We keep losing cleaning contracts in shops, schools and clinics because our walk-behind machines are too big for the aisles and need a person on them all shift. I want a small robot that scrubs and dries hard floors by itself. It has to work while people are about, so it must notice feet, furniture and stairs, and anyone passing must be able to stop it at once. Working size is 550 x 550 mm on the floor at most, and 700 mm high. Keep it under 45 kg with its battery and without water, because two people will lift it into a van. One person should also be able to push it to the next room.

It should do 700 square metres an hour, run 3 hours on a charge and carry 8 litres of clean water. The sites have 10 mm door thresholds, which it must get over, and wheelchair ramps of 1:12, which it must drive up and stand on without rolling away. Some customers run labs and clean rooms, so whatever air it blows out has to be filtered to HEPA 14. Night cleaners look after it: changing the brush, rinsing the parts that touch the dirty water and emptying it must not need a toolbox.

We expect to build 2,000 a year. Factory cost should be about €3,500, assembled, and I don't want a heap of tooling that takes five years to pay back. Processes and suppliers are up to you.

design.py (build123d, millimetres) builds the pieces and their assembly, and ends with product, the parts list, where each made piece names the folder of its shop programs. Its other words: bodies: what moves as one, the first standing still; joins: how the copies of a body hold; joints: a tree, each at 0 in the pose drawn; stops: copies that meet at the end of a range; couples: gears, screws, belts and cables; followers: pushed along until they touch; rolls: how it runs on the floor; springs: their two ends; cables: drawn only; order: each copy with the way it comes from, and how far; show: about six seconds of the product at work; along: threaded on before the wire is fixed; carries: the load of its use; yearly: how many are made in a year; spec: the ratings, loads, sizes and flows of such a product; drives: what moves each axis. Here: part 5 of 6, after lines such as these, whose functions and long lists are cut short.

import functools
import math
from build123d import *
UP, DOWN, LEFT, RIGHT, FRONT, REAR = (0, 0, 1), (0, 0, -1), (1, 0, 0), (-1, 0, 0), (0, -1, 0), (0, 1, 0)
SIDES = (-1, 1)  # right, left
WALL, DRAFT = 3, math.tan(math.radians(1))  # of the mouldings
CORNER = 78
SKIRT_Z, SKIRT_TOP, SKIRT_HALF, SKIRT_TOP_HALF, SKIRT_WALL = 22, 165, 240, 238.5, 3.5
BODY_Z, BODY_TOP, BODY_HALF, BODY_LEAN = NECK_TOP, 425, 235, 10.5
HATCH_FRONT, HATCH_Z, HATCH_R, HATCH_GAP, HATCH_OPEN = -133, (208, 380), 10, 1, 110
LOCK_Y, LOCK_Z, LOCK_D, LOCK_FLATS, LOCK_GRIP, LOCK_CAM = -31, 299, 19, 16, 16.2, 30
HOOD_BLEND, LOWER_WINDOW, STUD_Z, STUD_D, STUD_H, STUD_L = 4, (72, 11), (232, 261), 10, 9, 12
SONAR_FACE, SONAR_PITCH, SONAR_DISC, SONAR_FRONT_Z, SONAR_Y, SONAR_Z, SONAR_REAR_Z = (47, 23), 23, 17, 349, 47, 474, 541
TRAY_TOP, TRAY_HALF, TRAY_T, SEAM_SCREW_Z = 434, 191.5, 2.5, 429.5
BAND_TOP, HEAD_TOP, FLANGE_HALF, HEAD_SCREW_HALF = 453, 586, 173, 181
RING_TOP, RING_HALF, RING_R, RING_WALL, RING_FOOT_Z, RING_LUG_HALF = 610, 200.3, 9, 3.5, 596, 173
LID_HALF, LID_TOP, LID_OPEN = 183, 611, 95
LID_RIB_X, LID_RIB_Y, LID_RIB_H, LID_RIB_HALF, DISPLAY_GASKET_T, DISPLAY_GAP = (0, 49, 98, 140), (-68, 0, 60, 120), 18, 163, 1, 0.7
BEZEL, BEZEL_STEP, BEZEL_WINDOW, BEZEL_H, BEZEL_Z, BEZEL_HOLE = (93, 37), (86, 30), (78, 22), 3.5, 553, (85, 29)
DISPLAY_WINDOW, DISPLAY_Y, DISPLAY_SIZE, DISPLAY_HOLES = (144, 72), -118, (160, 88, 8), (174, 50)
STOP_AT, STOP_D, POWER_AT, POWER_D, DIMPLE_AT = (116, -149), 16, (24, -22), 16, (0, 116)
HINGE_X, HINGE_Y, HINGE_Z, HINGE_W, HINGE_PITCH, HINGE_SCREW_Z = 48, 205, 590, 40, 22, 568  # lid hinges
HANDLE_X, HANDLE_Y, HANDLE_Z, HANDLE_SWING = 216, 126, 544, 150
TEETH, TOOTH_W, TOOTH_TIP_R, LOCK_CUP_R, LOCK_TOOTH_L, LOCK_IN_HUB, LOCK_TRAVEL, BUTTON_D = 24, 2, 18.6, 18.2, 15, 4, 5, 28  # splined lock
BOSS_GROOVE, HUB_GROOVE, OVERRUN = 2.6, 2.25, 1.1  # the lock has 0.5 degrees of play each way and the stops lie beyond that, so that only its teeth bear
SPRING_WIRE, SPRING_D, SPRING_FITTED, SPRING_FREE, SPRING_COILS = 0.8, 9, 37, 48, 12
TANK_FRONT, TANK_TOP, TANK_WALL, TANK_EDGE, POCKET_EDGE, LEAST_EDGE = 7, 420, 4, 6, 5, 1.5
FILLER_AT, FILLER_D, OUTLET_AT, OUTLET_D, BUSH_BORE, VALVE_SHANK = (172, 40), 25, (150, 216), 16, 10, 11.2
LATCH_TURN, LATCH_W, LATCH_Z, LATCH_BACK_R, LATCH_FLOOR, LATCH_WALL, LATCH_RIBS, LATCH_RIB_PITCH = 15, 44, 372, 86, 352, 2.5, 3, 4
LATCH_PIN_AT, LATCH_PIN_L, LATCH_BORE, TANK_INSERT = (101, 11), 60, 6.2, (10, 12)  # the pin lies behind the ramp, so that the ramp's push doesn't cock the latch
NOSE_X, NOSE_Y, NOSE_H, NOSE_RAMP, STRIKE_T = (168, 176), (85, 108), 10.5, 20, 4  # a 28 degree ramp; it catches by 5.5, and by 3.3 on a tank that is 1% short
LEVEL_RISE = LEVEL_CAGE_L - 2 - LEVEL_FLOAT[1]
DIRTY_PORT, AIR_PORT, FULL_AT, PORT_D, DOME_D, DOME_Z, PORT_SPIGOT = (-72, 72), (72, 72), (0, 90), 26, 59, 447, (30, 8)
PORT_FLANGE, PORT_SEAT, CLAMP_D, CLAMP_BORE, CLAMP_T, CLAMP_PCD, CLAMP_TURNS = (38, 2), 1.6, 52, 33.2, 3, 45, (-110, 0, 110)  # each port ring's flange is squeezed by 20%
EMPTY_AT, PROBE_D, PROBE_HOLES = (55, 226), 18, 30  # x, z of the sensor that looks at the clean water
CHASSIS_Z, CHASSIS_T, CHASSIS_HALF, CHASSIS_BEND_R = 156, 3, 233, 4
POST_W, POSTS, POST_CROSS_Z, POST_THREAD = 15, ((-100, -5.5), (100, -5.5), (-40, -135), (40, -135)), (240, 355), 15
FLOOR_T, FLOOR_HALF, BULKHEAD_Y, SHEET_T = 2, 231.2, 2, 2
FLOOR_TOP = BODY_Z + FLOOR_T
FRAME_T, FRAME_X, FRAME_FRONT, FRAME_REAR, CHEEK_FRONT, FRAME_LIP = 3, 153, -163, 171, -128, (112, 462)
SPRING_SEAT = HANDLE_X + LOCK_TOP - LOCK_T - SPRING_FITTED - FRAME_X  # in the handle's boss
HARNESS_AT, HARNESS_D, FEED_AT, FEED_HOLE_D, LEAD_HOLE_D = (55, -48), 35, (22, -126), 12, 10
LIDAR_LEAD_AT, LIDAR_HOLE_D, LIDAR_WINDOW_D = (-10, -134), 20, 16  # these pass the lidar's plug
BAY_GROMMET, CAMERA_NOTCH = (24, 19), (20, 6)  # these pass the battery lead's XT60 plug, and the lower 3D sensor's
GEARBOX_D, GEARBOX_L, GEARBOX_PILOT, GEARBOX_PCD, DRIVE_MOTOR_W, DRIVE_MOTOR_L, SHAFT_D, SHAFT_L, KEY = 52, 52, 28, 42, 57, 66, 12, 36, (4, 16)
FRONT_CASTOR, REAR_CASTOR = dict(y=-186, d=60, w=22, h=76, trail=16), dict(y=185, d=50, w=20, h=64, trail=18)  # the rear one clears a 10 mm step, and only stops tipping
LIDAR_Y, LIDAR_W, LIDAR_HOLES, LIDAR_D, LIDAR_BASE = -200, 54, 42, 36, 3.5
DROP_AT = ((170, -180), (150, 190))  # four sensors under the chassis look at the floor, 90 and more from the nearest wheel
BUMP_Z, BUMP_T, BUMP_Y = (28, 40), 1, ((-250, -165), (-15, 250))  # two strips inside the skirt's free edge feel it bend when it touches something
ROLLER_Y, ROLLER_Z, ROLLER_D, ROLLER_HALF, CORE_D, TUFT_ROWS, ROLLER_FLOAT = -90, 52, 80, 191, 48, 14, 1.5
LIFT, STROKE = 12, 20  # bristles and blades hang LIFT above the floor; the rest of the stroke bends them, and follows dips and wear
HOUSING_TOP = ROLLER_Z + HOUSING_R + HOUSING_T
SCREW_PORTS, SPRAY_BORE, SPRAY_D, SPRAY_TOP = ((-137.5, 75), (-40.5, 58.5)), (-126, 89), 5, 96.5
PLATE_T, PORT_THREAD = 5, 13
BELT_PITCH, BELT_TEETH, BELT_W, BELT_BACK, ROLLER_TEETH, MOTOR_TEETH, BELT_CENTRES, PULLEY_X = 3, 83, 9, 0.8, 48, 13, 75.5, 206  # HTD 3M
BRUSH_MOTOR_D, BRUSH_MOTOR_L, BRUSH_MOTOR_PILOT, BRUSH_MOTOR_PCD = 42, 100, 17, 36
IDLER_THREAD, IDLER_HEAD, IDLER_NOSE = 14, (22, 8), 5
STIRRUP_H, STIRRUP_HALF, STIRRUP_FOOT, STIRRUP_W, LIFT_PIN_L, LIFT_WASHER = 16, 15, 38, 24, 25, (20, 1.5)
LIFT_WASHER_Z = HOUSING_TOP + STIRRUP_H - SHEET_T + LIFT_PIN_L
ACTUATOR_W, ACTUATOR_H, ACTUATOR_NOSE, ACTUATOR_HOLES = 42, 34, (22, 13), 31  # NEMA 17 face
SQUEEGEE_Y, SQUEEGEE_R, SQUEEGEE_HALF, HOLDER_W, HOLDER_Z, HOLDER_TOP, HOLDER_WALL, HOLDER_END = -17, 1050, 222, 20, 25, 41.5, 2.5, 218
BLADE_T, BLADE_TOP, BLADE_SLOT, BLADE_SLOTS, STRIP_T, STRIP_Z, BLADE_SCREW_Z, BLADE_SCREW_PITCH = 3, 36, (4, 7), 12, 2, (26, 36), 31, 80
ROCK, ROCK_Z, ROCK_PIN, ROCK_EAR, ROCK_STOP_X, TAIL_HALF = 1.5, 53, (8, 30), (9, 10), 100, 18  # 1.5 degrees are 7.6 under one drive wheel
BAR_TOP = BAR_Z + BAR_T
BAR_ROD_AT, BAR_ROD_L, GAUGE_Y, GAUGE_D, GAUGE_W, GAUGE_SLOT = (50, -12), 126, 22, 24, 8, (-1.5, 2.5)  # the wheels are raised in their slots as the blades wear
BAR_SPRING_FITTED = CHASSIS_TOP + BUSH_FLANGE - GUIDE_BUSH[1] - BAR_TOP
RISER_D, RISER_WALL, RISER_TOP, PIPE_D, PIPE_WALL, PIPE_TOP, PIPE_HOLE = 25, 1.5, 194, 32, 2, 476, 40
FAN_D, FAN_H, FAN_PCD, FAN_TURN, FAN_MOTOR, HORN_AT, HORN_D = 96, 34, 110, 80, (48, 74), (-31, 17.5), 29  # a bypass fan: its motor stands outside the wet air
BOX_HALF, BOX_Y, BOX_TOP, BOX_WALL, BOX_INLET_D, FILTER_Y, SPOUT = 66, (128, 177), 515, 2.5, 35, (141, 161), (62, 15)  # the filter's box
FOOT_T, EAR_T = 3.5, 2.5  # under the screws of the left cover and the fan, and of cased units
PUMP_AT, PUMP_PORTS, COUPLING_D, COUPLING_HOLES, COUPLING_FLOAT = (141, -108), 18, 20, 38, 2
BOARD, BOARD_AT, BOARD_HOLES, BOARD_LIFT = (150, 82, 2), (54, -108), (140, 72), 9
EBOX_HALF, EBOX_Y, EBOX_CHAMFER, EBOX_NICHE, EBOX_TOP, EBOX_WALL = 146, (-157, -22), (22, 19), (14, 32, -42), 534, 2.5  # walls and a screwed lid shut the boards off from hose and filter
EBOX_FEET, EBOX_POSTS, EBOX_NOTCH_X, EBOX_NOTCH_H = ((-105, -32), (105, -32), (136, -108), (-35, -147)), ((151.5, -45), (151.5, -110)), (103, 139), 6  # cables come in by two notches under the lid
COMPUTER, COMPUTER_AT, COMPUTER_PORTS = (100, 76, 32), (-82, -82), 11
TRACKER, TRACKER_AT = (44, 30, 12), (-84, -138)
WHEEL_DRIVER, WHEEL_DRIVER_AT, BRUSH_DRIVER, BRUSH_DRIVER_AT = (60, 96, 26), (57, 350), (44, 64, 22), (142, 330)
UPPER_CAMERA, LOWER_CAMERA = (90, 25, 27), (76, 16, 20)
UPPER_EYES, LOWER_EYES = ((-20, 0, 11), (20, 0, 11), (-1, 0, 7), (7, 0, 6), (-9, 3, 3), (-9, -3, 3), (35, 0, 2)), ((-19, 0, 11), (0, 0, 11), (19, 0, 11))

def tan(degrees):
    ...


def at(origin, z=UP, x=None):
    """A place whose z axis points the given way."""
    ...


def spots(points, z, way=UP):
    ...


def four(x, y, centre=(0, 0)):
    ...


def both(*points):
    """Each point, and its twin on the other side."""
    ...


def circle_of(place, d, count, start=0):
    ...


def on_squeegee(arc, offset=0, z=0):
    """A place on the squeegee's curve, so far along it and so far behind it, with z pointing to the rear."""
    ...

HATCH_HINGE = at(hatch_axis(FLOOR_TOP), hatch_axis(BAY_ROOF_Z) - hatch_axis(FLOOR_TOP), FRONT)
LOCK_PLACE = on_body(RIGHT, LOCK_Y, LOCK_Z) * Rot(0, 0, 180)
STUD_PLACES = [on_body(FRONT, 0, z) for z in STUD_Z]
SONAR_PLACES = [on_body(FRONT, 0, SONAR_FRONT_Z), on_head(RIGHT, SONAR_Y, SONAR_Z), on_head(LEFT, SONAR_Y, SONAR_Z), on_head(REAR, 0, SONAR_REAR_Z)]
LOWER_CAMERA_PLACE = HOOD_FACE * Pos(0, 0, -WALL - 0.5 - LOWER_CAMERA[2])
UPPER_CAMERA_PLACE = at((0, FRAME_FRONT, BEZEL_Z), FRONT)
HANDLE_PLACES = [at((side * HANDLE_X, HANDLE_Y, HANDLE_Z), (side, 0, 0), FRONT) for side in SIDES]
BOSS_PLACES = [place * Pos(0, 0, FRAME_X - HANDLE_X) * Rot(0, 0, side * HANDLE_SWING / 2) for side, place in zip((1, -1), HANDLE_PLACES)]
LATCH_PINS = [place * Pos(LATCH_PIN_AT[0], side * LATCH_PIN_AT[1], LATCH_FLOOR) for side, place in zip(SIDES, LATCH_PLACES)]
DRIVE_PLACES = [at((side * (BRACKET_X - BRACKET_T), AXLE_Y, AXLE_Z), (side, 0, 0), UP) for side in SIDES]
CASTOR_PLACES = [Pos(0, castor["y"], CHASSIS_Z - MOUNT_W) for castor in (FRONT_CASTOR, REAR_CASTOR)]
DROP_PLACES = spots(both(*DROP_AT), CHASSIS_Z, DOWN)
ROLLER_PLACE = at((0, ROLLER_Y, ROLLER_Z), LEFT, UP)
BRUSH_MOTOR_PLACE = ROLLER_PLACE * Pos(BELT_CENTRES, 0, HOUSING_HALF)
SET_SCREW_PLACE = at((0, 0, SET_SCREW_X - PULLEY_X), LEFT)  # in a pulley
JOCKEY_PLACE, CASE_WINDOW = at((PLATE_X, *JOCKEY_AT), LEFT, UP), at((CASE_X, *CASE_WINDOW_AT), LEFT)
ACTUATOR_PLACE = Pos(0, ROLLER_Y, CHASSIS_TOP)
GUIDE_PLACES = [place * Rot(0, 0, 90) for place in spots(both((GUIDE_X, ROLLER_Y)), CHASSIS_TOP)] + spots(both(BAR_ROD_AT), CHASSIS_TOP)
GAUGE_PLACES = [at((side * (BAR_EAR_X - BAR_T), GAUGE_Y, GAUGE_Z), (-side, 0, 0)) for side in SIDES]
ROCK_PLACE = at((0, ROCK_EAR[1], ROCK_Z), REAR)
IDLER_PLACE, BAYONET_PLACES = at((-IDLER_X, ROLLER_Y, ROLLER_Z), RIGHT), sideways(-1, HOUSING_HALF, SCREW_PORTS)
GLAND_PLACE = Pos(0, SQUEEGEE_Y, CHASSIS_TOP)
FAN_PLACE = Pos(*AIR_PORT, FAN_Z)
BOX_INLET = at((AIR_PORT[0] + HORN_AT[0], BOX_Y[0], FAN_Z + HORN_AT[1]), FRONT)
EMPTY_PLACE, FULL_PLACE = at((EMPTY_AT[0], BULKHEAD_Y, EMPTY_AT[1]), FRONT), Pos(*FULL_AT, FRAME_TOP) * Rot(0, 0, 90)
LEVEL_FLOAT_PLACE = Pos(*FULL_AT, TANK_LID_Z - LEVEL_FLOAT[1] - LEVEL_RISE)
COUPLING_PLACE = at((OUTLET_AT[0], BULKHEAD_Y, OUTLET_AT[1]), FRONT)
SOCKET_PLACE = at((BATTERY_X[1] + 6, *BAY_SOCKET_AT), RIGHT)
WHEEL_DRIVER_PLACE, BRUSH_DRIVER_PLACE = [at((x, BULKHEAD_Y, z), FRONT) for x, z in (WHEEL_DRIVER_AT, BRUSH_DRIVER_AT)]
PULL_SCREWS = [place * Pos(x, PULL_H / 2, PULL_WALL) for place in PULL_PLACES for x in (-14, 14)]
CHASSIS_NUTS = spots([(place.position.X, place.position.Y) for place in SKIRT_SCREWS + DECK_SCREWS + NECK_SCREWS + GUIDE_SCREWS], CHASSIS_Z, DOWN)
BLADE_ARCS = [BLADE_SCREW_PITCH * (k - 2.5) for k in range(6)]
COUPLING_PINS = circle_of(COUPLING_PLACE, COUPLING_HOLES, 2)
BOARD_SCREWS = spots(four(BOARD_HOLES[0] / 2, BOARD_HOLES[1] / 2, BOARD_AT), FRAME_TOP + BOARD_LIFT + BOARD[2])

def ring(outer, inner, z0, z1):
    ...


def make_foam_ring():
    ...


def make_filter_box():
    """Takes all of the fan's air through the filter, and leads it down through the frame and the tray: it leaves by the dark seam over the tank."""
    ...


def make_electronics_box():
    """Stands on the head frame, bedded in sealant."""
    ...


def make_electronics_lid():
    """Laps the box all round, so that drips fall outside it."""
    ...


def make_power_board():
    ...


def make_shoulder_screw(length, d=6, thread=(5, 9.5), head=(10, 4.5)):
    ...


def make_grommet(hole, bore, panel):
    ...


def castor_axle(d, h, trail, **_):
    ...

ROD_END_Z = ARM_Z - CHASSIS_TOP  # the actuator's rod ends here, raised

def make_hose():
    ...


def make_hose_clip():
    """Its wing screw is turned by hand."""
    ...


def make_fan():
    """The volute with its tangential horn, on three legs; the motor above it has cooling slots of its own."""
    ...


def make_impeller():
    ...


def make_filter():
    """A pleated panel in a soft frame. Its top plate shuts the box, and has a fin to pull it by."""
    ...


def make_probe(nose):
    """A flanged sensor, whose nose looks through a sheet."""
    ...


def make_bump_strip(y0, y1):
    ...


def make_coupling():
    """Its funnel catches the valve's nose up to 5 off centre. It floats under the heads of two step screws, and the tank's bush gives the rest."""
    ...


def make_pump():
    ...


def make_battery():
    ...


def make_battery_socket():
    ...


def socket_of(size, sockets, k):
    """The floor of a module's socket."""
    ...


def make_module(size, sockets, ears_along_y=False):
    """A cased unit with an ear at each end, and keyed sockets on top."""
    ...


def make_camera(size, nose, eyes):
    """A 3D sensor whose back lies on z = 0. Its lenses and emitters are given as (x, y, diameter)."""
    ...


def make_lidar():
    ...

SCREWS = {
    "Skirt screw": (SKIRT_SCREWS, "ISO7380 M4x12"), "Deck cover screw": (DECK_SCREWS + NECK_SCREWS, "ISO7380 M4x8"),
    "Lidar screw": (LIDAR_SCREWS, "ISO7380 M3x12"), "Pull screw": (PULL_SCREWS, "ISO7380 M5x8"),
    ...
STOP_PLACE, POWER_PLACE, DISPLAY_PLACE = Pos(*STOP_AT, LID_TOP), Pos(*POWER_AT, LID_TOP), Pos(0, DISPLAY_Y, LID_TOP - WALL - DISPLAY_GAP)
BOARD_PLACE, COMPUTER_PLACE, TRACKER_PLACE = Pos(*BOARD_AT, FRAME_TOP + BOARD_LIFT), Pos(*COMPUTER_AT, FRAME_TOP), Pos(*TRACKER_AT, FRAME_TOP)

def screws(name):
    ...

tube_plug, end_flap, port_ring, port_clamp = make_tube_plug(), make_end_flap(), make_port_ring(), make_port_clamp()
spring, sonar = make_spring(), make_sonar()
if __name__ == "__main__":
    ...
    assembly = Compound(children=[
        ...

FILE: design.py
        *[on_squeegee(arc, 0, BLADE_SCREW_Z) * ring(7, 4.3, HOLDER_WALL - HOLDER_W / 2, HOLDER_W / 2 - HOLDER_WALL) for arc in BLADE_ARCS],  # Blade spacer
        Pos(*AIR_PORT, DOME_Z + TRAY_T) * make_foam_ring(),  # Foam ring-1
        *[place * port_ring for place in spots([DIRTY_PORT, AIR_PORT], DOME_Z)],  # Port ring
        *[place * port_clamp for place in spots([DIRTY_PORT, AIR_PORT], DOME_Z - PORT_SEAT - CLAMP_T)],  # Port clamp
        Pos() * make_hose(),  # Hose-1
        *[place * Rot(0, 0, 90) * make_hose_clip() for place in spots([(0, SQUEEGEE_Y), DIRTY_PORT], PIPE_TOP - 16)],  # Hose clip
        FAN_PLACE * make_fan(),  # Fan-1
        FAN_PLACE * make_impeller(),  # Impeller-1
        Pos() * make_filter_box(),  # Filter box-1
        BOX_INLET * make_grommet(BOX_INLET_D, 28, BOX_WALL),  # Horn grommet-1
        Pos() * make_filter(),  # Filter-1
        COUPLING_PLACE * make_coupling(),  # Coupling-1
        *[place * make_shoulder_screw(EAR_T + 0.3, 4, (3, 3), (11, 1.5)) for place in COUPLING_PINS],  # Step screw
        Pos(*PUMP_AT, FLOOR_TOP) * make_pump(),  # Pump-1
        Pos() * make_battery(),  # Battery-1
        SOCKET_PLACE * make_battery_socket(),  # Battery socket-1
        SOCKET_PLACE * make_grommet(*BAY_GROMMET, SHEET_T),  # Battery grommet-1
        BOARD_PLACE * make_power_board(),  # Power board-1
        *[place * Pos(0, 0, -BOARD[2] - BOARD_LIFT - FRAME_T) * ring(4.2, 3, 0, BOARD_LIFT + FRAME_T) for place in BOARD_SCREWS],  # Standoff
        Pos() * make_electronics_box(),  # Electronics box-1
        Pos() * make_electronics_lid(),  # Electronics lid-1
        COMPUTER_PLACE * make_module(COMPUTER, COMPUTER_PORTS),  # Computer-1
        TRACKER_PLACE * make_module(TRACKER, 1),  # Tracker-1
        WHEEL_DRIVER_PLACE * make_module(WHEEL_DRIVER, 4, True),  # Wheel driver-1
        BRUSH_DRIVER_PLACE * make_module(BRUSH_DRIVER, 2, True),  # Brush driver-1
        Pos(0, LIDAR_Y, SKIRT_TOP) * make_lidar(),  # Lidar-1
        UPPER_CAMERA_PLACE * make_camera(UPPER_CAMERA, (BEZEL_WINDOW[0] - 1, BEZEL_WINDOW[1] - 1, 7), UPPER_EYES),  # Upper 3D sensor-1
        LOWER_CAMERA_PLACE * make_camera(LOWER_CAMERA, None, LOWER_EYES),  # Lower 3D sensor-1
        *[place * sonar for place in SONAR_PLACES],  # Sonar
        *[place * make_probe(0) for place in DROP_PLACES],  # Drop sensor
        Pos() * make_bump_strip(*BUMP_Y[0]),  # Front bump strip-1
        Pos() * make_bump_strip(*BUMP_Y[1]),  # Rear bump strip-1
        *screws("Skirt screw"),  # Skirt screw
        *screws("Deck cover screw"),  # Deck cover screw
        *screws("Lidar screw"),  # Lidar screw
        *screws("Pull screw"),  # Pull screw
        *screws("Seam screw"),  # Seam screw
        *screws("Tube screw"),  # Tube screw
        *screws("Chassis screw"),  # Chassis screw
        *screws("Gearbox screw"),  # Gearbox screw
        *screws("Wheel screw"),  # Wheel screw
        *screws("Castor screw"),  # Castor screw
        *screws("Post foot screw"),  # Post foot screw
        *screws("Post top screw"),  # Post top screw
        *screws("Bush screw"),  # Bush screw
        *screws("Rod screw"),  # Rod screw
        *screws("Lift screw"),  # Lift screw
        *screws("Stirrup screw"),  # Stirrup screw
        *screws("Plate screw"),  # Plate screw
        *screws("Plug screw"),  # Plug screw
        *screws("Carrier screw"),  # Carrier screw
        *screws("Motor screw"),  # Motor screw
        *screws("Cover screw"),  # Cover screw
        *screws("Tension screw"),  # Tension screw
        *screws("Blade screw"),  # Blade screw
        *screws("Flap screw"),  # Flap screw
        *screws("Floor screw"),  # Floor screw
        *screws("Post screw"),  # Post screw
        *screws("Bay screw"),  # Bay screw
        *screws("Socket screw"),  # Socket screw
        *screws("Driver screw"),  # Driver screw
        *screws("Drop screw"),  # Drop screw
        *screws("Sensor screw"),  # Sensor screw
        *screws("Tray screw"),  # Tray screw
        *screws("Beam screw"),  # Beam screw
        *screws("Panel screw"),  # Panel screw
        *screws("Shell screw"),  # Shell screw
        *screws("Boss screw"),  # Boss screw
        *screws("Fan screw"),  # Fan screw
        *screws("Box screw"),  # Box screw
        *screws("Box lid screw"),  # Box lid screw
        *screws("Board screw"),  # Board screw
        *screws("Ring screw"),  # Ring screw
        *screws("Display screw"),  # Display screw
        *screws("Leaf screw"),  # Leaf screw
        *screws("Bracket screw"),  # Bracket screw
        *screws("Cage screw"),  # Cage screw
        *screws("Port screw"),  # Port screw
        *screws("Hinge screw"),  # Hinge screw
        *screws("Cam screw"),  # Cam screw
    ])


# The product

def copies(name, *numbers):
    """Copies of a piece; without numbers the first, or all of a screw's."""
    return [f"{name}-{k}" for k in numbers or range(1, 1 + len(SCREWS.get(name, [[0]])[0]))]


def ones(*names):
    return [copy for name in names for copy in copies(name)]


def twos(*names):
    return [copy for name in names for copy in copies(name, 1, 2)]


def several(name, places):
    return copies(name, *range(1, len(places) + 1))


def nth(k, *names):
    return [f"{name}-{k}" for name in names]


def xyz(vector):
    return [round(v, 4) for v in Vector(vector)]


def axis_of(place):
    return Plane(place).z_dir


def made(material, finish, names, **words):
    return {name: {"folder": name.lower().replace(" ", "_"), "material": material, "finish": finish, **words} for name in names}


def bought(what, parts, **words):
    """One unit and its parts: {piece: (material, finish, grams)}, with the part's threads as a fourth entry."""
    return {name: {"bought": what, **dict(zip(("material", "finish", "grams", "threads"), facts)), **words} for name, facts in parts.items()}


def thread(d, z0, z1, places=(Location(),), male=False, pitch=None):
    ends = [[xyz((place * Pos(0, 0, z)).position) for z in (z0, z1)] for place in places]
    return [{"male": male, "d": d, "pitch": pitch or {3: 0.5, 4: 0.7, 5: 0.8}[d], "from": a, "to": b} for a, b in ends]


def joint(name, kind, on, moves, place, limits=None, **words):
    return {"name": name, "type": kind, "on": on, "moves": moves, "at": xyz(place.position), "axis": xyz(axis_of(place)), **({"range": limits} if limits else {}), **words}


def put(what, way=None, travel=None, **words):
    return {"put": [what] if isinstance(what, str) else what, **({"from": xyz(way), "travel": travel} if way else {}), **words}


def group(name, steps, way, travel):
    return [{"group": name, "steps": steps}, put("@" + name, way, travel)]


def screw_in(name, *numbers):
    """Steps that drive screws, each along its own axis."""
    places, size = SCREWS[name]
    ways = {}
    for k in numbers or range(1, len(places) + 1):
        ways.setdefault(tuple(xyz(axis_of(places[k - 1]))), []).append(f"{name}-{k}")
    return [put(names, way, float(size.split("x")[1]) + 2) for way, names in ways.items()]


def lead(d, *corners, finish="black rubber"):
    """A cable along straight runs, with bends of 3.5 diameters. A corner is a point on the frame, or (body, point);
    at a "slack" corner the cable hangs free."""
    bodies, points = zip(*[(c[0], Vector(c[1])) if isinstance(c, tuple) and isinstance(c[0], str) else ("frame", Vector(c)) for c in corners])
    runs = [(b - a).normalized() for a, b in zip(points, points[1:])]
    through = [[bodies[0], xyz(points[0]), xyz(runs[0])]]
    for body, point, before, after in zip(bodies[1:], points[1:], runs, runs[1:]):
        reach = max(3.5 * d * tan(before.get_angle(after) / 2), 1)
        through += [[body, xyz(point - before * reach), xyz(before)], [body, xyz(point + after * reach), xyz(after)]] * (body != "slack")
    return {"d": d, "finish": finish, "through": [*through, [bodies[-1], xyz(points[-1]), xyz(runs[-1])]]}


def out_of(place, *heights):
    """Points along a place's axis."""
    return [(place * Pos(0, 0, z)).position for z in heights]


def lane(k, *heights):
    """Points on one of the ten ways side by side through the grommets."""
    return out_of(circle_of(Pos(*HARNESS_AT, 0), 19, 10)[k], *heights)


def down_to(place, z):
    """The end of a cable that comes in at height z, and drops into a socket."""
    return [Vector(place.position.X, place.position.Y, z), place.position]


def up_to(place, k, z, top):
    """The end of a cable that joins a lane at height z, rises into the head and drops into a socket."""
    return [*lane(k, z, top), *down_to(place, top)]


def drop_port(k, way):
    """Where a cable leaves a drop sensor."""
    return Vector(*tuple(DROP_PLACES[k].position)[:2], RIM_Z) + Vector(way) * PROBE_D / 2


def down_skirt(y):
    """Points down the inside of the skirt's left corner, from under the chassis to a bump strip."""
    radii = [half - SKIRT_WALL - BUMP_T - CORNER for half in (SKIRT_TOP_HALF, SKIRT_HALF - 0.2)]
    return [(CORNER + math.sqrt(r ** 2 - (abs(y) - CORNER) ** 2), y, z) for r, z in zip(radii, (RIM_Z, BUMP_Z[1]))]


def into_box(x):
    """A cable comes in level by a notch of the electronics box."""
    return [(x, EBOX_Y[1] + 24, INLET_Z), (x, EBOX_Y[1] - 18, INLET_Z)]


def from_lid(start, k, place):
    """A cable that runs under the lid to the hinges, hangs in a loop before them, and comes forward by the right cheek."""
    x, y, z = start
    run, rear, side, top = HEAD_TOP - 3, 158 + 6 * k, -118 - 6 * k, INLET_Z - 6 * k
    return [("lid", start), ("lid", (x, y, min(z - 18, run))), ("lid", (50 + 6 * k, 30, run)), ("lid", (50 + 6 * k, rear, run)), ("lid", (25, rear, run - 10)), ("slack", (-25, 70, 560)),
            (-65, rear, 570), (-90, rear, 570), (side, 125, 570), *into_box(side), (side, -64, top), *down_to(place, top)]


INLET_Z, RIM_Z = EBOX_TOP - EBOX_NOTCH_H / 2, CHASSIS_Z - 8  # cables run at these heights into the electronics box, and under the chassis

PLUGS = {"battery": (-68, 18), "studs": (-68, -2), "wheels": (46, 31), "brush": (50, 19), "fan": (50, 7), "power": (-54, -35), "tracker": (-43, -35),
         "light": (-31, -35), "computer": (-7.5, -35), "stop": (18, -35), "actuator": (40, -35), "pump": (54, -35)}  # on the power board
PLUG = {name: BOARD_PLACE * Pos(*point, BOARD[2]) for name, point in PLUGS.items()}
PORT = [COMPUTER_PLACE * socket_of(COMPUTER, COMPUTER_PORTS, k) for k in range(COMPUTER_PORTS)]
WHEEL_PORT = [WHEEL_DRIVER_PLACE * socket_of(WHEEL_DRIVER, 4, k) for k in range(4)]
BRUSH_PORT = [BRUSH_DRIVER_PLACE * socket_of(BRUSH_DRIVER, 2, k) for k in range(2)]
MOTOR_SOCKETS = [at((place * Pos(DRIVE_MOTOR_W / 2 + 5, 0, 31 - GEARBOX_L - DRIVE_MOTOR_L)).position) for place in DRIVE_PLACES]
PUMP_OUT, PUMP_IN = [at((PUMP_AT[0] + side * PUMP_PORTS / 2, PUMP_AT[1] + 42, OUTLET_AT[1]), REAR) for side in SIDES]
WHITE, GREY, BLACK, BLUE = "#f1f1f1 plastic", "#646a6e plastic", "#17181a plastic", "#0aa0d2 plastic"
STEEL, ALUMINIUM, STAINLESS = "mild steel S235", "aluminium 6061-T6", "stainless steel 304"
GEARMOTOR = "brushless gear motor 24 V 40 W, 30:1, with encoder, spring-applied brake 0.1 N m and keyed 12 mm shaft"
SIDE_NAMES = ("right", "left")

product = {
    "name": "Compact robotic scrubber-dryer",
    "yearly": 2000,
    "pieces": {
        **made("PC-ABS", WHITE, ["Body shell", "Hatch", "Band", "Rear shell", "Lid"]),
        **made("ABS", GREY, ["Skirt", "Right cover", "Left cover", "Bezel"]),
        **made("ABS", BLACK, ["Deck cover", "Tray", "Filter box", "Tank lid", "Belt case"]),
        **made("ABS V0", BLACK, ["Electronics box"]), **made("PC", "#0b0b0d plastic", ["Panel"]), **made("PC", "#e6e4f0 plastic", ["Light ring"]),
        **made("PA6-GF30", WHITE, ["Boss", "Hub", "Lock ring"]), **made("PA6-GF30", BLUE, ["Pull"]), **made("PA6-GF30", BLACK, ["Squeegee holder", "Squeegee rail"]),
        **made("acetal (POM)", BLUE, ["Lock button", "Latch", "Left latch"]), **made("acetal (POM)", BLACK, ["Battery slide"]), **made("PVC", GREY, ["Gland", "Suction pipe"]),
        **made("ABS", "#f7c531 plastic", ["Cap"]), **made("HDPE", WHITE, ["Tank"]),
        **made("aluminium 5052-H32", "aluminium", ["Chassis", "Drive plate", "Electronics lid"]),
        **made("aluminium 5052-H32", "aluminium", ["Idler plate"], threads=thread(IDLER_THREAD, 0, -PLATE_T, [IDLER_PLACE], pitch=1)),
        **made("aluminium 6063-T6", "aluminium", ["Housing"]), **made(ALUMINIUM, "aluminium", ["Carrier", "Tube plug"]),
        **made("aluminium 6061-T4", "polished aluminium", ["Handle tube"]),
        **made(STEEL, "zinc steel", ["Drive bracket", "Head frame", "Cross beam", "Keel", "Castor mount", "Post"]), **made("steel DC01", "white paint", ["Floor"]),
        **made("galvanised steel DX51D", "zinc steel", ["Bulkhead", "Battery bracket", "Sensor bracket"]),
        **made(STAINLESS, "stainless steel", ["Stirrup", "Front strip", "Rear strip", "Hatch rod", "Spindle", "Spring", "Deck spring", "Bar spring", "Riser", "Lift arm", "Squeegee bar", "Port clamp"]),
        **made(STAINLESS, "stainless steel", ["Idler axle"], threads=thread(IDLER_THREAD, -1.6, -8, male=True, pitch=1)),
        **made("brass C360", "nickel", ["Stud"], threads=thread(5, -1.5, -STUD_L, male=True)),
        **made("rubber NR", "#b5322c rubber", ["Front blade", "Rear blade", "End flap"]),
        **made("foam", "black foam", ["Foam ring", "Riser seal", "Display gasket"]), **made("rubber EPDM", "black rubber", ["Tank gasket"]), **made("FR4", "green", ["Power board"]),
        # The screws of wheels, gearboxes, pulleys, tension roller, brush motor, guide rods and lock cam, all shoulder screws and the idler axle are set in
        # thread locker, and the spray channel's two plugs in thread sealant
        **{name: {"bought": size, "finish": "blackened steel" if name in ("Seam screw", "Skirt screw", "Deck cover screw", "Lidar screw", "Pull screw", "Tube screw") else "stainless steel"} for name, (_, size) in SCREWS.items()},
        # The bearings are stainless and sealed, and the magnet is N42, coated with epoxy
        **{name: {"bought": size} for name, size in {
            "Insert": "INSERT M5x8", "Clinch stud": "STUD M5x16", "Clinch nut": "CLINCH M5", "Chassis nut": "CLINCH M4", "Standoff": "STANDOFF M3x12", "Stud nut": "ISO4032 M5",
            "Cross pin": "ISO2338 4x24", "Lid magnet": "MAGNET 12x3", "O-ring": "ORING 25x2",
            "Spindle bearing outer": "BEARING 6001", "Spindle bearing inner": "BEARING 6001", "Idler bearing outer": "BEARING 6000", "Idler bearing inner": "BEARING 6000"}.items()},
        **{name: {"bought": size, "finish": "stainless steel"} for name, size in {
            "Boss nut": "ISO7040 M5", "Gauge nut": "ISO7040 M5", "Stirrup nut": "ISO10511 M4", "Spray plug": "ISO4026 M6x10", "Roller set screw": "ISO4026 M5x10", "Motor set screw": "ISO4026 M3x4"}.items()},
        **bought("nylon spacer 4.3 x 7 x 15", {"Blade spacer": ("PA6", WHITE, 0.5)}),
        **bought("push-on shaft clip for 4 mm, stainless", {"Rod clip": (STAINLESS, "stainless steel", 0.2)}, flexible=True),
        **bought("sealing bush for a 16 mm hole, 16 x 10, 4 mm wall, EPDM", {"Tank bush": ("rubber EPDM", "black rubber", 2)}),
        **bought(GEARMOTOR, {"Gearbox": ("steel", "steel", 620, thread(5, 0, -10, circle_of(Location(), GEARBOX_PCD, 4, 45))), "Drive motor": ("steel", "black paint", 720),
                             "Drive shaft": ("steel", "steel", 68, thread(5, SHAFT_L - 0.5, SHAFT_L - 13))}),
        **bought("drive wheel 140 x 34, polyurethane tread, keyed 12 mm bore", {"Wheel centre": ("aluminium", "black paint", 340), "Tyre": ("rubber", "#6b4a2b rubber", 145)}),
        **bought("large or penny washer ISO7093 M5, 15 x 1, zinc steel", {"Wheel washer": ("steel", "zinc steel", 1.2)}),
        **bought("swivel castor, plate 60 x 60, wheel 60 x 22", {"Front castor plate": ("steel", "zinc steel", 80), "Front castor fork": ("steel", "zinc steel", 110), "Front castor wheel": ("rubber", "#26282a rubber", 60)}),
        **bought("swivel castor, plate 60 x 60, wheel 50 x 20", {"Rear castor plate": ("steel", "zinc steel", 80), "Rear castor fork": ("steel", "zinc steel", 105), "Rear castor wheel": ("rubber", "#26282a rubber", 40)}),
        **bought("roller brush 80 x 382, nylon bristles on a PP core", {"Roller": ("PP", "#a8978a plastic", 620)}),
        **bought("brushless motor 24 V 80 W, 3000 rpm, 42 mm, with Hall sensors", {"Brush motor": ("steel", "black paint", 720, thread(4, 0, -6, circle_of(Location(), BRUSH_MOTOR_PCD, 4, 45))), "Brush motor shaft": ("steel", "steel", 9)}),
        **bought("timing pulley HTD 3M, 48 teeth, no flanges, 9 mm belt, bore 10", {"Roller pulley": ("aluminium", "aluminium", 62, thread(5, 5, 15, [SET_SCREW_PLACE]))}),
        **bought("timing pulley HTD 3M, 13 teeth, 9 mm belt, bore 5", {"Motor pulley": ("aluminium", "aluminium", 5, thread(3, 2.5, 6, [SET_SCREW_PLACE]))}),
        **bought("timing belt HTD 3M, 249 long, 9 wide", {"Belt": ("rubber", "black rubber", 6)}, flexible=True),
        **bought("eccentric tension roller 16 x 11 on needle bearings, for an M5 screw, stainless", {"Tension sleeve": ("stainless steel 420", "stainless steel", 12), "Tension roller": ("stainless steel 420", "stainless steel", 9)}),
        **bought("rubber blanking plug for a 28 mm hole, 2.5 mm panel", {"Case plug": ("rubber EPDM", "black rubber", 3)}),
        **bought("radial shaft seal 15 x 24 x 7, NBR", {"Seal": ("rubber NBR", "black rubber", 4)}),
        **bought("shaft circlip DIN 471 12 x 1, groove 11.5 x 1.1", {"Circlip": ("spring steel", "blackened steel", 0.5)}, flexible=True),
        **bought("self-locking linear actuator 24 V 5 W, 150 N, 20 mm stroke, with driver, adjustable current limit and end switches", {
            "Actuator": ("steel", "black paint", 260, thread(3, 0, 6, spots(four(ACTUATOR_HOLES / 2, ACTUATOR_HOLES / 2), 0))), "Actuator rod": (STAINLESS, "stainless steel", 30, thread(5, ROD_END_Z, ROD_END_Z + 12))}),
        **bought("shoulder screw 6 x 25, M5, ISO 7379, stainless A2", {"Lift pin": (STAINLESS, "stainless steel", 9, thread(5, -2.4, -9.5, male=True))}),
        **bought("shoulder screw 6 x 60, M5, ISO 7379, stainless A2", {"Latch pin": (STAINLESS, "stainless steel", 17, thread(5, -2.4, -9.5, male=True))}),
        **bought("shoulder screw 6 x 70, M5, ISO 7379, stainless A2", {"Handle bolt": (STAINLESS, "stainless steel", 19, thread(5, -2.4, -9.5, male=True))}),
        **bought("shoulder screw 5 x 6, M4, stainless A2", {"Bayonet screw": (STAINLESS, "stainless steel", 3.5, thread(4, -2, -8, male=True))}),
        **bought("shoulder screw 8 x 30, M6, ISO 7379, stainless A2", {"Rail pivot": (STAINLESS, "stainless steel", 19, thread(6, -2.5, -11, male=True, pitch=1))}),
        **bought("hexagon weld nut DIN 929 M6, stainless A2", {"Weld nut": (STAINLESS, "stainless steel", 3, thread(6, 0, 5, pitch=1))}),
        **bought("low-head step screw 4 x 3, M3, head 11, stainless A2", {"Step screw": (STAINLESS, "stainless steel", 1.5, thread(3, 0, -3, male=True))}),
        **bought("penny washer 5.3 x 20 x 1.5, stainless A2", {"Lift washer": (STAINLESS, "stainless steel", 3.5)}),
        **bought("knurled heat-set insert M5, 12 long, for a 10 mm hole in polyethylene, stainless", {"Tank insert": (STAINLESS, "stainless steel", 6, thread(5, 0, -TANK_INSERT[1]))}),
        **bought("long flanged linear ball bush 12 x 21 x 57, stainless, sealed", {"Guide bush": ("stainless steel 420", "stainless steel", 110)}),
        **bought("linear shaft 12 g6 x 94, hardened stainless, one end tapped M6", {"Guide rod": ("stainless steel 420", "stainless steel", 80, thread(6, 0, POST_THREAD, pitch=1))}),
        **bought("linear shaft 12 g6 x 126, hardened stainless, one end tapped M6", {"Bar rod": ("stainless steel 420", "stainless steel", 108, thread(6, 0, POST_THREAD, pitch=1))}),
        **bought("guide wheel 24 x 8, polyurethane, on an M5 stud", {"Gauge stud": (STAINLESS, "stainless steel", 5, thread(5, 0, -10, male=True)), "Gauge wheel": ("TPU", GREY, 4)}),
        **bought("hose barb M5 for 4 mm tube, acetal, with sealing ring", {"Barb": ("acetal (POM)", WHITE, 0.4, thread(5, 0, -5, male=True))}),
        **bought("suction hose, polyurethane, 31 mm bore", {"Hose": ("TPU", "#3a3c3f rubber", 85)}, flexible=True),
        **bought("hose clip 25 to 40 with wing screw, stainless", {"Hose clip": (STAINLESS, "stainless steel", 19)}),
        **bought("flanged bellows seal 53 x 26 for a 30 mm spigot, EPDM", {"Port ring": ("rubber EPDM", "black rubber", 9)}),
        **bought("brushless wet bypass suction fan motor 24 V 100 W, 7 kPa, with driver, own cooling air and thermal cut-out", {"Fan": ("PBT-GF30", BLACK, 420), "Impeller": ("aluminium", "aluminium", 32)}),
        **bought("HEPA 14 filter cassette 127 x 76 x 20, water-repellent", {"Filter": ("foam", "white foam", 70)}),
        **bought("diaphragm water pump 24 V 4 W, 250 ml/min, with anti-drip valve", {"Pump": ("PP", BLACK, 110)}),
        **bought("self-closing push-in tank valve with screen", {"Tank valve": ("acetal (POM)", WHITE, 6)}),
        **bought("floating socket for the tank valve, with funnel and O-ring", {"Coupling": ("acetal (POM)", WHITE, 13)}),
        **bought("twist-on strainer basket 44 x 120", {"Strainer": ("PP", "#f7c531 plastic", 24)}),
        **bought("twist-on float cage 44 x 70, with demister mesh", {"Float cage": ("PP", BLUE, 16)}), **bought("hollow float ball 34 mm", {"Float": ("PP", WHITE, 4)}, rattles=True),
        **bought("twist-on float cage 44 x 100", {"Level cage": ("PP", BLUE, 21)}), **bought("level float 36 x 64, with a magnet in its top", {"Level float": ("PP", WHITE, 17)}),
        **bought("Hall proximity sensor 5 V 0.05 W, flanged, sealed", {"Full sensor": ("PBT-GF30", BLACK, 9)}),
        **bought("capacitive level sensor 5 V 0.05 W, flanged, sealed", {"Empty sensor": ("PBT-GF30", BLACK, 9)}),
        **bought("vented rubber plug for a 25 mm hole", {"Filler plug": ("rubber EPDM", "#0aa0d2 rubber", 5)}),
        **bought("foam rubber grip sleeve 34 x 25", {"Grip": ("foam", "#6d7173 rubber", 70)}),
        **bought("rubber grommet for a 35 mm hole, 35 x 28, 3 mm panel", {"Grommet": ("rubber", "black rubber", 4)}),
        **bought("rubber grommet for a 35 mm hole, 35 x 28, 2 mm panel", {"Floor grommet": ("rubber", "black rubber", 4)}),
        **bought("rubber grommet for a 12 mm hole, 12 x 7, 3 mm panel", {"Feed grommet": ("rubber", "black rubber", 0.7)}),
        **bought("rubber grommet for a 10 mm hole, 10 x 6.4, 2 mm panel", {"Small grommet": ("rubber", "black rubber", 0.5)}),
        **bought("rubber grommet for a 20 mm hole, 20 x 15, 2 mm panel", {"Lidar grommet": ("rubber", "black rubber", 1.5)}),
        **bought("rubber grommet for a 24 mm hole, 24 x 19, 2 mm panel", {"Battery grommet": ("rubber", "black rubber", 2)}),
        **bought("rubber grommet for a 40 mm hole, 40 x 32, 3 mm panel", {"Pipe grommet": ("rubber EPDM", "black rubber", 6)}),
        **bought("rubber grommet for a 35 mm hole, 35 x 28, 2.5 mm panel", {"Horn grommet": ("rubber EPDM", "black rubber", 4)}),
        **bought("lithium-ion battery pack 25.2 V 20 Ah, with protection and thermistor", {"Battery": ("ABS", "#2e3134 plastic", 4000)}),  # a cased pack, whose one socket holds both poles
        **bought("blade socket for the battery pack, 30 A", {"Battery socket": ("PBT-GF30", BLACK, 30, thread(3, 0, 6, spots(both((20, 0)), 0)))}),
        **bought("navigation computer 12 V 6 W, with gyro, CAN and mobile data", {"Computer": ("aluminium", "aluminium", 380)}),
        **bought("run-time tracker 5 V 1 W", {"Tracker": ("ABS", BLACK, 25)}),
        **bought("two-channel brushless driver 24 V, 2 x 8 A, CAN, with two brake outputs, sensor inputs and a stop input", {"Wheel driver": ("aluminium", "aluminium", 190)}),
        **bought("brushless driver 24 V 10 A, CAN", {"Brush driver": ("aluminium", "aluminium", 90)}),
        **bought("2D lidar 5 V 1.5 W", {"Lidar": ("PC", "#26282a plastic", 45)}),
        **bought("3D time-of-flight sensor 5 V 2 W, 90 mm", {"Upper 3D sensor": ("aluminium", "#3a3d41 plastic", 75, thread(3, 0, 7, spots(both((22.5, 0)), 0)))}),
        **bought("3D time-of-flight sensor 5 V 2 W, 76 mm", {"Lower 3D sensor": ("aluminium", "#26282a plastic", 45, thread(3, 0, 7, spots(both((22.5, 0)), 0)))}),
        **bought("ultrasonic range sensor 5 V 0.1 W, sealed, with a self-adhesive flange", {"Sonar": ("ABS", "#e4e4e6 plastic", 20)}),
        **bought("infrared drop sensor 5 V 0.1 W, range 200 mm, flanged, sealed", {"Drop sensor": ("PC", BLACK, 8)}),
        **bought("self-adhesive piezo contact strip 5 V, 12 x 470, sealed", {"Front bump strip": ("PET", BLACK, 8)}, flexible=True),
        **bought("self-adhesive piezo contact strip 5 V, 12 x 840, sealed", {"Rear bump strip": ("PET", BLACK, 14)}, flexible=True),
        **bought("touch display, 7 inch, 5 V 3 W", {"Display": ("glass", "#b4b6bb plastic", 210)}),
        **bought("self-adhesive RGB LED strip 12 V 6 W", {"LED strip": ("silicone", WHITE, 25)}, flexible=True),
        **bought("emergency stop switch 16 mm, two break contacts", {"Stop switch": ("PC", "#e8a020 plastic", 14, thread(STOP_D, 0, -11, male=True, pitch=1)), "Stop button": ("PC", "#d81616 plastic", 8)}),
        **bought("latching push switch 16 mm, 24 V 2 A", {"Power button": ("ABS", "#e4e4e6 plastic", 10, thread(POWER_D, 0, -11, male=True, pitch=1))}),
        **bought("panel nut M16 x 1", {"Panel nut": ("brass", "nickel", 3, thread(16, 0, 3, pitch=1))}),
        **bought("cranked torque hinge 40 mm, 2 N m, with stop", {"Hinge base": ("zinc", "white paint", 44), "Hinge leaf": ("zinc", "white paint", 27)}),
        **bought("quarter-turn cam lock 19 mm, 16 mm grip", {"Lock barrel": ("zinc", "chrome", 18, thread(LOCK_D, 0, -15, male=True, pitch=1)), "Lock plug": ("zinc", "blackened steel", 15, thread(4, -LOCK_GRIP - 1.9, -LOCK_GRIP + 5))}),
        **bought("lock cam 30 mm, 6 mm square hole", {"Lock cam": ("steel", "zinc steel", 9)}),
        **bought("panel nut M19 x 1", {"Lock nut": ("brass", "nickel", 4, thread(LOCK_D, 0, 3, pitch=1))}),
    },
    "bodies": {
        "frame": ["Chassis-1"],
        **{f"{side} wheel": nth(k, "Drive shaft", "Wheel centre", "Tyre", "Wheel washer", "Wheel screw") for k, side in enumerate(SIDE_NAMES, 1)},
        **{f"{end.lower()} {part}": ones(f"{end} castor {part}") for end in ("Front", "Rear") for part in ("fork", "wheel")},
        "plunger": ones("Actuator rod", "Lift pin", "Lift washer"),
        "deck": ones("Housing", "Idler plate", "Drive plate", "Carrier", "Seal", "Idler axle", "Idler bearing inner", "Belt", "Brush motor", "Stirrup", "Deck spring", "Barb",
                     "Right cover", "Left cover", "Cap", "Insert", "Clinch stud", "Stirrup screw", "Plate screw", "Plug screw", "Spray plug", "Carrier screw", "Motor screw", "Cover screw",
                     "Belt case", "Case plug", "Tension sleeve", "Tension screw")
        + twos("Guide rod", "Rod screw", "Spindle bearing outer", "Stirrup nut", "Bayonet screw"),
        "squeegee": ones("Squeegee bar", "Riser", "Lift arm", "Rail pivot", "Weld nut") + twos("Bar rod", "Bar spring", "Gauge stud", "Gauge nut") + copies("Rod screw", 3, 4),
        "blades": ones("Squeegee rail", "Riser seal", "Squeegee holder", "Front blade", "Rear blade", "Front strip", "Rear strip", "Blade screw", "Flap screw")
        + twos("End flap") + several("Blade spacer", BLADE_ARCS),
        **{f"{side} gauge wheel": nth(k, "Gauge wheel") for k, side in enumerate(SIDE_NAMES, 1)},
        "roller": ones("Roller", "Spindle", "Circlip", "Cross pin", "Roller pulley", "Roller set screw", "Idler bearing outer") + twos("Spindle bearing inner"),
        "brush rotor": ones("Brush motor shaft", "Motor pulley", "Motor set screw"),
        "tension roller": ["Tension roller-1"], "impeller": ["Impeller-1"],
        "handle": ones("Handle tube", "Grip", "Tube screw") + twos("Hub", "Tube plug"),
        **{f"{side} button": nth(k, "Lock ring", "Lock button") for k, side in enumerate(SIDE_NAMES, 1)},
        "hatch": ones("Hatch", "Hatch rod", "Lock barrel", "Lock nut") + twos("Rod clip"), "cam": ones("Lock plug", "Lock cam", "Cam screw"), "battery": ["Battery-1"],
        "lid": ones("Lid", "Light ring", "LED strip", "Lid magnet", "Display", "Display gasket", "Stop switch", "Power button", "Ring screw", "Display screw", "Leaf screw") + twos("Panel nut", "Hinge leaf"),
        "stop button": ["Stop button-1"],
        "tank": ones("Tank", "Tank lid", "Tank gasket", "Strainer", "Float cage", "Float", "Level cage", "Filler plug", "Tank bush", "Tank valve", "Cage screw")
        + twos("Tank insert", "Latch pin") + copies("Spring", 3, 4),
        "right latch": ["Latch-1"], "left latch": ["Left latch-1"], "level float": ["Level float-1"],
    },
    "joins": [
        *[[copy, "Chassis-1", "press"] for copy in several("Clinch nut", PULL_SCREWS) + several("Chassis nut", CHASSIS_NUTS)], *[[copy, "Head frame-1", "press"] for copy in copies("Standoff", 1, 2, 3, 4)],
        ["Insert-1", "Cap-1", "press"], *[[copy, "Tank-1", "press"] for copy in twos("Tank insert")],  # knurled, and set with heat
        ["Clinch stud-1", "Idler plate-1", "press"], ["Cross pin-1", "Spindle-1", "press"],
        ["Filler plug-1", "Tank-1", "press"], ["Tank gasket-1", "Tank lid-1", "glue"], ["Tank gasket-1", "Tank-1", "press"],
        ["Tank valve-1", "Tank bush-1", "press"], ["Tank bush-1", "Tank-1", "press"], *[[copy, "Hatch rod-1", "press"] for copy in twos("Rod clip")],
        ["Sonar-1", "Body shell-1", "glue"], *[[copy, "Rear shell-1", "glue"] for copy in copies("Sonar", 2, 3, 4)],
        *[[copy, "Skirt-1", "glue"] for copy in ones("Front bump strip", "Rear bump strip")], ["Bezel-1", "Panel-1", "glue"], ["LED strip-1", "Light ring-1", "glue"], ["Grip-1", "Handle tube-1", "press"],
        ["Riser-1", "Squeegee bar-1", "weld"], ["Lift arm-1", "Riser-1", "weld"], ["Seal-1", "Carrier-1", "press"], ["Case plug-1", "Belt case-1", "press"], ["Idler bearing outer-1", "Roller-1", "press"],
        *[[copy, "Carrier-1", "press"] for copy in twos("Spindle bearing outer")], *[[copy, "Spindle-1", "press"] for copy in twos("Spindle bearing inner")],
        ["Weld nut-1", "Squeegee bar-1", "weld"], ["Squeegee holder-1", "Squeegee rail-1", "snap"],
        ["Riser seal-1", "Squeegee rail-1", "glue"], ["Foam ring-1", "Tray-1", "glue"], *[[copy, "Tray-1", "press"] for copy in twos("Port ring")],
        ["Suction pipe-1", "Gland-1", "glue"], ["Pipe grommet-1", "Suction pipe-1", "press"], ["Filter-1", "Filter box-1", "press"],
        ["Hose-1", "Suction pipe-1", "press"], ["Hose-1", "Tray-1", "press"], *[[copy, "Hose-1", "clamp"] for copy in twos("Hose clip")],
        ["Lid-1", "Light ring-1", "glue"], ["Lid magnet-1", "Light ring-1", "glue"], ["Display gasket-1", "Lid-1", "glue"], *[[*nth(k, "Lock button", "Lock ring"), "snap"] for k in (1, 2)],
    ],
    "joints": [
        *[joint(f"{side} wheel", "hinge", "frame", f"{side} wheel", at(place.position, LEFT)) for side, place in zip(SIDE_NAMES, DRIVE_PLACES)],
        *[j for end, place, castor in zip(("front", "rear"), CASTOR_PLACES, (FRONT_CASTOR, REAR_CASTOR)) for j in (
            joint(f"{end} swivel", "hinge", "frame", f"{end} fork", place), joint(f"{end} castor", "hinge", f"{end} fork", f"{end} wheel", place * castor_axle(**castor)))],
        # Deck and squeegee each hang on the plunger until they land, about 14 down. It then runs on, and leaves them to float on their own springs.
        joint("lift", "slide", "frame", "plunger", ACTUATOR_PLACE, [-STROKE, 0]),
        joint("deck", "slide", "frame", "deck", ACTUATOR_PLACE, [-STROKE, 0]), joint("squeegee", "slide", "frame", "squeegee", GLAND_PLACE, [-STROKE, 0]),
        joint("squeegee rock", "hinge", "squeegee", "blades", ROCK_PLACE, [-ROCK, ROCK], holds_by="load"),  # the floor levels it; the rail's two gussets stop it on the bar
        *[joint(f"{side} gauge wheel", "hinge", "squeegee", f"{side} gauge wheel", place) for side, place in zip(SIDE_NAMES, GAUGE_PLACES)],
        joint("roller", "hinge", "deck", "roller", ROLLER_PLACE), joint("brush motor", "hinge", "deck", "brush rotor", BRUSH_MOTOR_PLACE),
        joint("tension roller", "hinge", "deck", "tension roller", JOCKEY_PLACE), joint("fan", "hinge", "frame", "impeller", FAN_PLACE),
        *[joint(f"{side} button", "slide", "frame", f"{side} button", place, [-LOCK_TRAVEL, 0]) for side, place in zip(SIDE_NAMES, HANDLE_PLACES)],
        joint("handle", "hinge", "frame", "handle", HANDLE_PLACES[0], [-OVERRUN, HANDLE_SWING + OVERRUN], after={f"{side} button": -LOCK_TRAVEL for side in SIDE_NAMES}, holds_by=["Lock ring-1", "Hub-1"]),
        joint("lock", "hinge", "hatch", "cam", LOCK_PLACE, [0, 90], holds_by=["Lock plug-1", "Lock barrel-1"]),
        joint("hatch", "hinge", "frame", "hatch", HATCH_HINGE, [0, HATCH_OPEN], after={"lock": 90}, holds_by="hand"),
        joint("battery", "slide", "frame", "battery", SOCKET_PLACE, [0, 220], after={"lock": 90, "hatch": HATCH_OPEN}, comes_out=True),
        joint("lid", "hinge", "frame", "lid", at((0, HINGE_Y, HINGE_Z), RIGHT), [0, LID_OPEN], holds_by=["Hinge leaf-1", "Hinge base-1"]),
        joint("stop", "slide", "lid", "stop button", STOP_PLACE, [-3, 0], holds_by=["Stop button-1", "Stop switch-1"]),
        *[joint(f"{side} latch", "slide", "tank", f"{side} latch", place, [LATCH_FLOOR + 0.5 - LATCH_Z, 0]) for side, place in zip(SIDE_NAMES, LATCH_PINS)],
        joint("level float", "slide", "tank", "level float", LEVEL_FLOAT_PLACE, [0, LEVEL_RISE], holds_by="load"),
        joint("tank", "slide", "frame", "tank", at((0, TANK_FRONT, BODY_Z), REAR), [0, 240], after={f"{side} latch": -NOSE_H - 4 for side in SIDE_NAMES}, comes_out=True),
    ],
    "stops": [{"joint": "handle", "at": angle, "between": ["Hub-1", "Boss-1"]} for angle in (-OVERRUN, HANDLE_SWING + OVERRUN)] + [{"joint": "lid", "at": LID_OPEN, "between": ["Hinge leaf-1", "Hinge base-1"]}]
    + [{"joint": "level float", "at": z, "between": ["Level float-1", copy]} for z, copy in ((0, "Level cage-1"), (LEVEL_RISE, "Tank lid-1"))],
    "couples": [{"follows": "brush motor", "drive": "roller", "between": ["Motor pulley-1", "Roller pulley-1"], "belt": "Belt-1"}],
    "followers": [{"joint": "deck", "between": ["Stirrup-1", "Lift pin-1"], "toward": -1}, {"joint": "squeegee", "between": ["Lift arm-1", "Lift washer-1"], "toward": -1}],
    "springs": [
        *[{"copy": f"Spring-{k}", "from": ["frame", xyz(a)], "to": [f"{side} button", xyz(b)]} for k, side, place in zip((1, 2), SIDE_NAMES, BOSS_PLACES) for a, b in [out_of(place, SPRING_SEAT, SPRING_SEAT + SPRING_FITTED)]],
        *[{"copy": f"Spring-{k}", "from": ["tank", xyz(a)], "to": [f"{side} latch", xyz(b)]} for k, side, place in zip((3, 4), SIDE_NAMES, LATCH_PINS) for a, b in [out_of(place, 0, SPRING_FITTED)]],
        {"copy": "Deck spring-1", "from": ["deck", [0, ROLLER_Y, HOUSING_TOP + STIRRUP_H]], "to": ["plunger", [0, ROLLER_Y, LIFT_WASHER_Z]]},
        *[{"copy": f"Bar spring-{k}", "from": ["squeegee", [*point, BAR_TOP]], "to": ["frame", [*point, BAR_TOP + BAR_SPRING_FITTED]]} for k, point in enumerate(both(BAR_ROD_AT), 1)],
    ],
    "rolls": {"along": xyz(FRONT), "wheels": [["right wheel", "Tyre-1"], ["left wheel", "Tyre-2"], ["front castor", "Front castor wheel-1"]]},
    "drives": [
        *[{"joint": f"{side} wheel", "by": nth(k, "Gearbox", "Drive shaft"), "rated": 2.7, "peak": 6, "speed": 600, "brake": True} for k, side in enumerate(SIDE_NAMES, 1)],
        {"joint": "roller", "by": ["Brush motor-1", "Brush motor shaft-1"], "rated": 0.9, "peak": 2, "speed": 4800},
        {"joint": "lift", "by": ["Actuator-1", "Actuator rod-1"], "rated": 150, "peak": 200, "speed": 10, "brake": True},
        {"joint": "fan", "by": ["Fan-1", "Impeller-1"], "rated": 0.04, "peak": 0.08, "speed": 108000},
    ],
    # Rails. Battery: 25.2 V, through the 30 A fuse on the power board; the front studs charge it at 3 A through a 5 A fuse and a diode, and so are dead until docked.
    #   Drives, 25.2 V, 14 A at rated load and 28.5 A with every motor at its peak, behind two 30 A relays in series. Each of the stop button's break contacts
    #   drops one, and so can the computer. They stay off until it resets them; it checks both for a welded contact, and first charges the rail for 1 s through
    #   a resistor that lies behind the first relay and the stop button, and bears a dead short (4.1 of 5 W). What the wheels feed back goes to the pack by a diode, or into a 28 V clamp.
    #     15 A fuse: wheel driver (2 x 2.5 A, peak 2 x 5.6; phases, brake, Hall sensors and encoder in one cable to each gearmotor). On a stop it shorts the phases and
    #     drops both spring brakes, which hold 3 N m a wheel against the 1.4 of a 1:12 ramp, with or without power. The display frees them for pushing.
    #     10 A fuse each: brush driver (4 A, peak 8.9; phases and Hall sensors) and fan (4 A, peak 8; own driver).
    #     2 A fuse: pump (0.2 A, switched by a MOSFET) and lift actuator (0.3 A, own driver and end switches). Its current limit is set to 140 N,
    #     of which deck, squeegee and springs take 90, so that a roller cover closes on its arch with 50 N at most.
    #   2 A fuse, then the power button: 12 V, 2 A for computer (6 W, and 9 W for its ports) and LED strip (6 W); 25.2 V, 0.5 A for the wheel driver's logic and the brakes. 5 V, 0.5 A: tracker.
    #   5 V, 0.1 A, from the wheel driver in one chain: four drop sensors and two bump strips, any of which stops the wheels. It backs and turns at 0.15 m/s and 60 N at most.
    #   5 V, 2 A, from the computer's ports with the data: lidar, two 3D sensors, four sonars, display, and the sensors of the full well and of the empty or missing tank,
    #   either of which stops pump and work; the second only after another 0.8 litres if it has seen water since the last start, and else at once, as the tank may be missing. Its CAN bus runs in the supply cables.
    "cables": [
        lead(8, *out_of(SOCKET_PLACE, 2.5, -79), (*HARNESS_AT, 400), (*HARNESS_AT, 500), *down_to(PLUG["battery"], 500), finish="red rubber"),
        *[lead(3, *out_of(place, -STUD_L, -45), (12 * side, -110, place.position.Z + 30), *up_to(PLUG["studs"] * Pos(0, side * 2.5, 0), k, 405, 480)) for side, k, place in zip(SIDES, (4, 6), STUD_PLACES)],
        lead(6, *out_of(WHEEL_PORT[3], 0, 28), *up_to(PLUG["wheels"], 0, 405, 485), finish="red rubber"),
        *[lead(5, *out_of(outlet, 0, 20), *lane(k, 290, 134), (84, -20, 134), (84, 50, 134), *down_to(socket, 134)) for k, outlet, socket in zip((2, 1), WHEEL_PORT, MOTOR_SOCKETS)],
        lead(3, *out_of(WHEEL_PORT[2], 0, 39), *lane(8, 310, RIM_Z), (89, -60, RIM_Z), (89, -130, RIM_Z), (DROP_AT[0][0], -130, RIM_Z), drop_port(1, REAR), finish="grey rubber"),
        lead(3, drop_port(1, FRONT), (DROP_AT[0][0], -200, RIM_Z), (100, -225, RIM_Z), (-100, -225, RIM_Z), (-DROP_AT[0][0], -200, RIM_Z), drop_port(0, FRONT), finish="grey rubber"),
        lead(3, drop_port(0, REAR), (-DROP_AT[0][0], -150, RIM_Z), (-185, -120, RIM_Z), (-185, 150, RIM_Z), (-DROP_AT[1][0], 165, RIM_Z), drop_port(2, FRONT), finish="grey rubber"),
        lead(3, drop_port(2, REAR), (-DROP_AT[1][0], 210, RIM_Z), (-95, 225, RIM_Z), (95, 225, RIM_Z), (DROP_AT[1][0], 210, RIM_Z), drop_port(3, REAR), finish="grey rubber"),
        *[lead(1.5, drop_port(k, LEFT) + Vector(0, dy, 0), *down_skirt(y + dy), finish=colour)
          for k, (_, y) in zip((1, 3), DROP_AT) for dy, colour in ((-0.8, "red rubber"), (0.8, "black rubber"))],
        lead(5, *out_of(BRUSH_PORT[1], 0, 38), *up_to(PLUG["brush"], 9, 405, 492), finish="red rubber"),
        lead(5, *out_of(BRUSH_PORT[0], 0, 28), *lane(0, 260, 132), ("slack", (115, -20, 100)), ("deck", (160, -40, ROLLER_Z + BELT_CENTRES)), ("deck", (160, ROLLER_Y + BRUSH_MOTOR_D / 2, ROLLER_Z + BELT_CENTRES))),
        lead(3, (ACTUATOR_W / 2, ROLLER_Y, 178), (42, ROLLER_Y, 178), *up_to(PLUG["actuator"], 5, 178, 512)),
        lead(3, (PUMP_AT[0], PUMP_AT[1] - 22, OUTLET_AT[1] + 16.5), (PUMP_AT[0], PUMP_AT[1] - 22, 300), *up_to(PLUG["pump"], 8, 400, 505)),
        lead(5, (AIR_PORT[0] + FAN_MOTOR[0] / 2, AIR_PORT[1], 505), (117, AIR_PORT[1], 505), *into_box(117), *down_to(PLUG["fan"], INLET_Z - 16), finish="red rubber"),
        lead(5, *down_to(PLUG["computer"], 490)[::-1], *down_to(PORT[7], 490)),
        lead(3, *down_to(PLUG["tracker"], 480)[::-1], *down_to(TRACKER_PLACE * socket_of(TRACKER, 1, 0), 480)),
        lead(4, (0, LIDAR_Y + LIDAR_D / 2 + 6, 177), (0, -152, 177), (*LIDAR_LEAD_AT, 177), (*LIDAR_LEAD_AT, 400), *up_to(PORT[10], 3, 408, 510), finish="grey rubber"),
        lead(4, *out_of(LOWER_CAMERA_PLACE, 0, -22), *up_to(PORT[9], 1, 412, 516), finish="grey rubber"),
        lead(4, *out_of(UPPER_CAMERA_PLACE, 0, -35), (80, -30, 545), (80, 30, 545), (111, 30, INLET_Z), *into_box(111)[1:], (80, -66, INLET_Z - 3), *down_to(PORT[6], INLET_Z - 3), finish="grey rubber"),

        lead(3, *out_of(SONAR_PLACES[0], -15, -45), (10, -120, 335), *up_to(PORT[8], 2, 402, 521), finish="grey rubber"),
        lead(3, *out_of(SONAR_PLACES[1], -15, -82), *into_box(-112), *down_to(PORT[1], 510), finish="grey rubber"),
        lead(3, *out_of(SONAR_PLACES[2], -15, -60), *into_box(134), (110, -72, 524), *down_to(PORT[5], 524), finish="grey rubber"),
        lead(3, (-SONAR_FACE[0] / 2 - 4, 185, SONAR_REAR_Z), (-85, 185, SONAR_REAR_Z), (-107, 148, INLET_Z), *into_box(-107), *down_to(PORT[2], 515), finish="grey rubber"),
        lead(3, *out_of(FULL_PLACE, 16, 70), (35, 38, 512), (106, 16, 520), *into_box(106), (80, -60, 522), *down_to(PORT[3], 522), finish="grey rubber"),
        lead(3, *out_of(EMPTY_PLACE, 16), *up_to(PORT[4], 7, EMPTY_AT[1], 486), finish="grey rubber"),
        lead(4, *from_lid((0, DISPLAY_Y, LID_TOP - WALL - DISPLAY_GAP - DISPLAY_SIZE[2] - 2), 0, PORT[0]), finish="grey rubber"),
        lead(3, *from_lid((*POWER_AT, LID_TOP - 22), 1, PLUG["power"])),
        lead(4, *from_lid((*STOP_AT, LID_TOP - 30), 2, PLUG["stop"]), finish="yellow rubber"),
        lead(3, *from_lid((LID_HALF + WALL + 2, -20, RING_FOOT_Z + 1), 3, PLUG["light"])),
        lead(6, *out_of(COUPLING_PLACE, 33), PUMP_IN.position, finish="clear"),  # water tubes, 6 x 4
        lead(6, *out_of(PUMP_OUT, 0, 24), (88, -42, OUTLET_AT[1]), (88, PUMP_AT[1], 240), ("deck", (*FEED_AT, 250)), ("deck", (*FEED_AT, SPRAY_TOP + 12)), finish="clear"),
    ],
    "order": [
        put("Chassis-1"), put(copies("Clinch nut", 1, 2), LEFT, 10), put(copies("Clinch nut", 3, 4), RIGHT, 10), put(several("Chassis nut", CHASSIS_NUTS), DOWN, 10),
        *[step for k, place in enumerate(DRIVE_PLACES, 1) for way in [axis_of(place)] for step in group(f"drive {k}", [
            put(f"Drive bracket-{k}"), put(nth(k, "Gearbox", "Drive motor", "Drive shaft"), -way, 90), *screw_in("Gearbox screw", *range(4 * k - 3, 4 * k + 1)),
            put(nth(k, "Wheel centre", "Tyre"), way, 40), put(f"Wheel washer-{k}", way, 20), *screw_in("Wheel screw", k)], DOWN, 40)],
        put(copies("Post", 1, 2, 3, 4), UP, 40), *screw_in("Post foot screw"), put(ones("Keel", "Castor mount"), DOWN, 40), *screw_in("Chassis screw"),
        *[put(ones(*[f"{end} castor {part}" for part in ("plate", "fork", "wheel")]), DOWN, 90) for end in ("Front", "Rear")], *screw_in("Castor screw"),
        put(several("Drop sensor", DROP_PLACES), DOWN, 30), *screw_in("Drop screw"),
        put(several("Guide bush", GUIDE_PLACES), UP, 70), *screw_in("Bush screw"), put(ones("Actuator", "Actuator rod"), UP, 40), *screw_in("Lift screw"), put(ones("Grommet", "Feed grommet"), UP, 10),
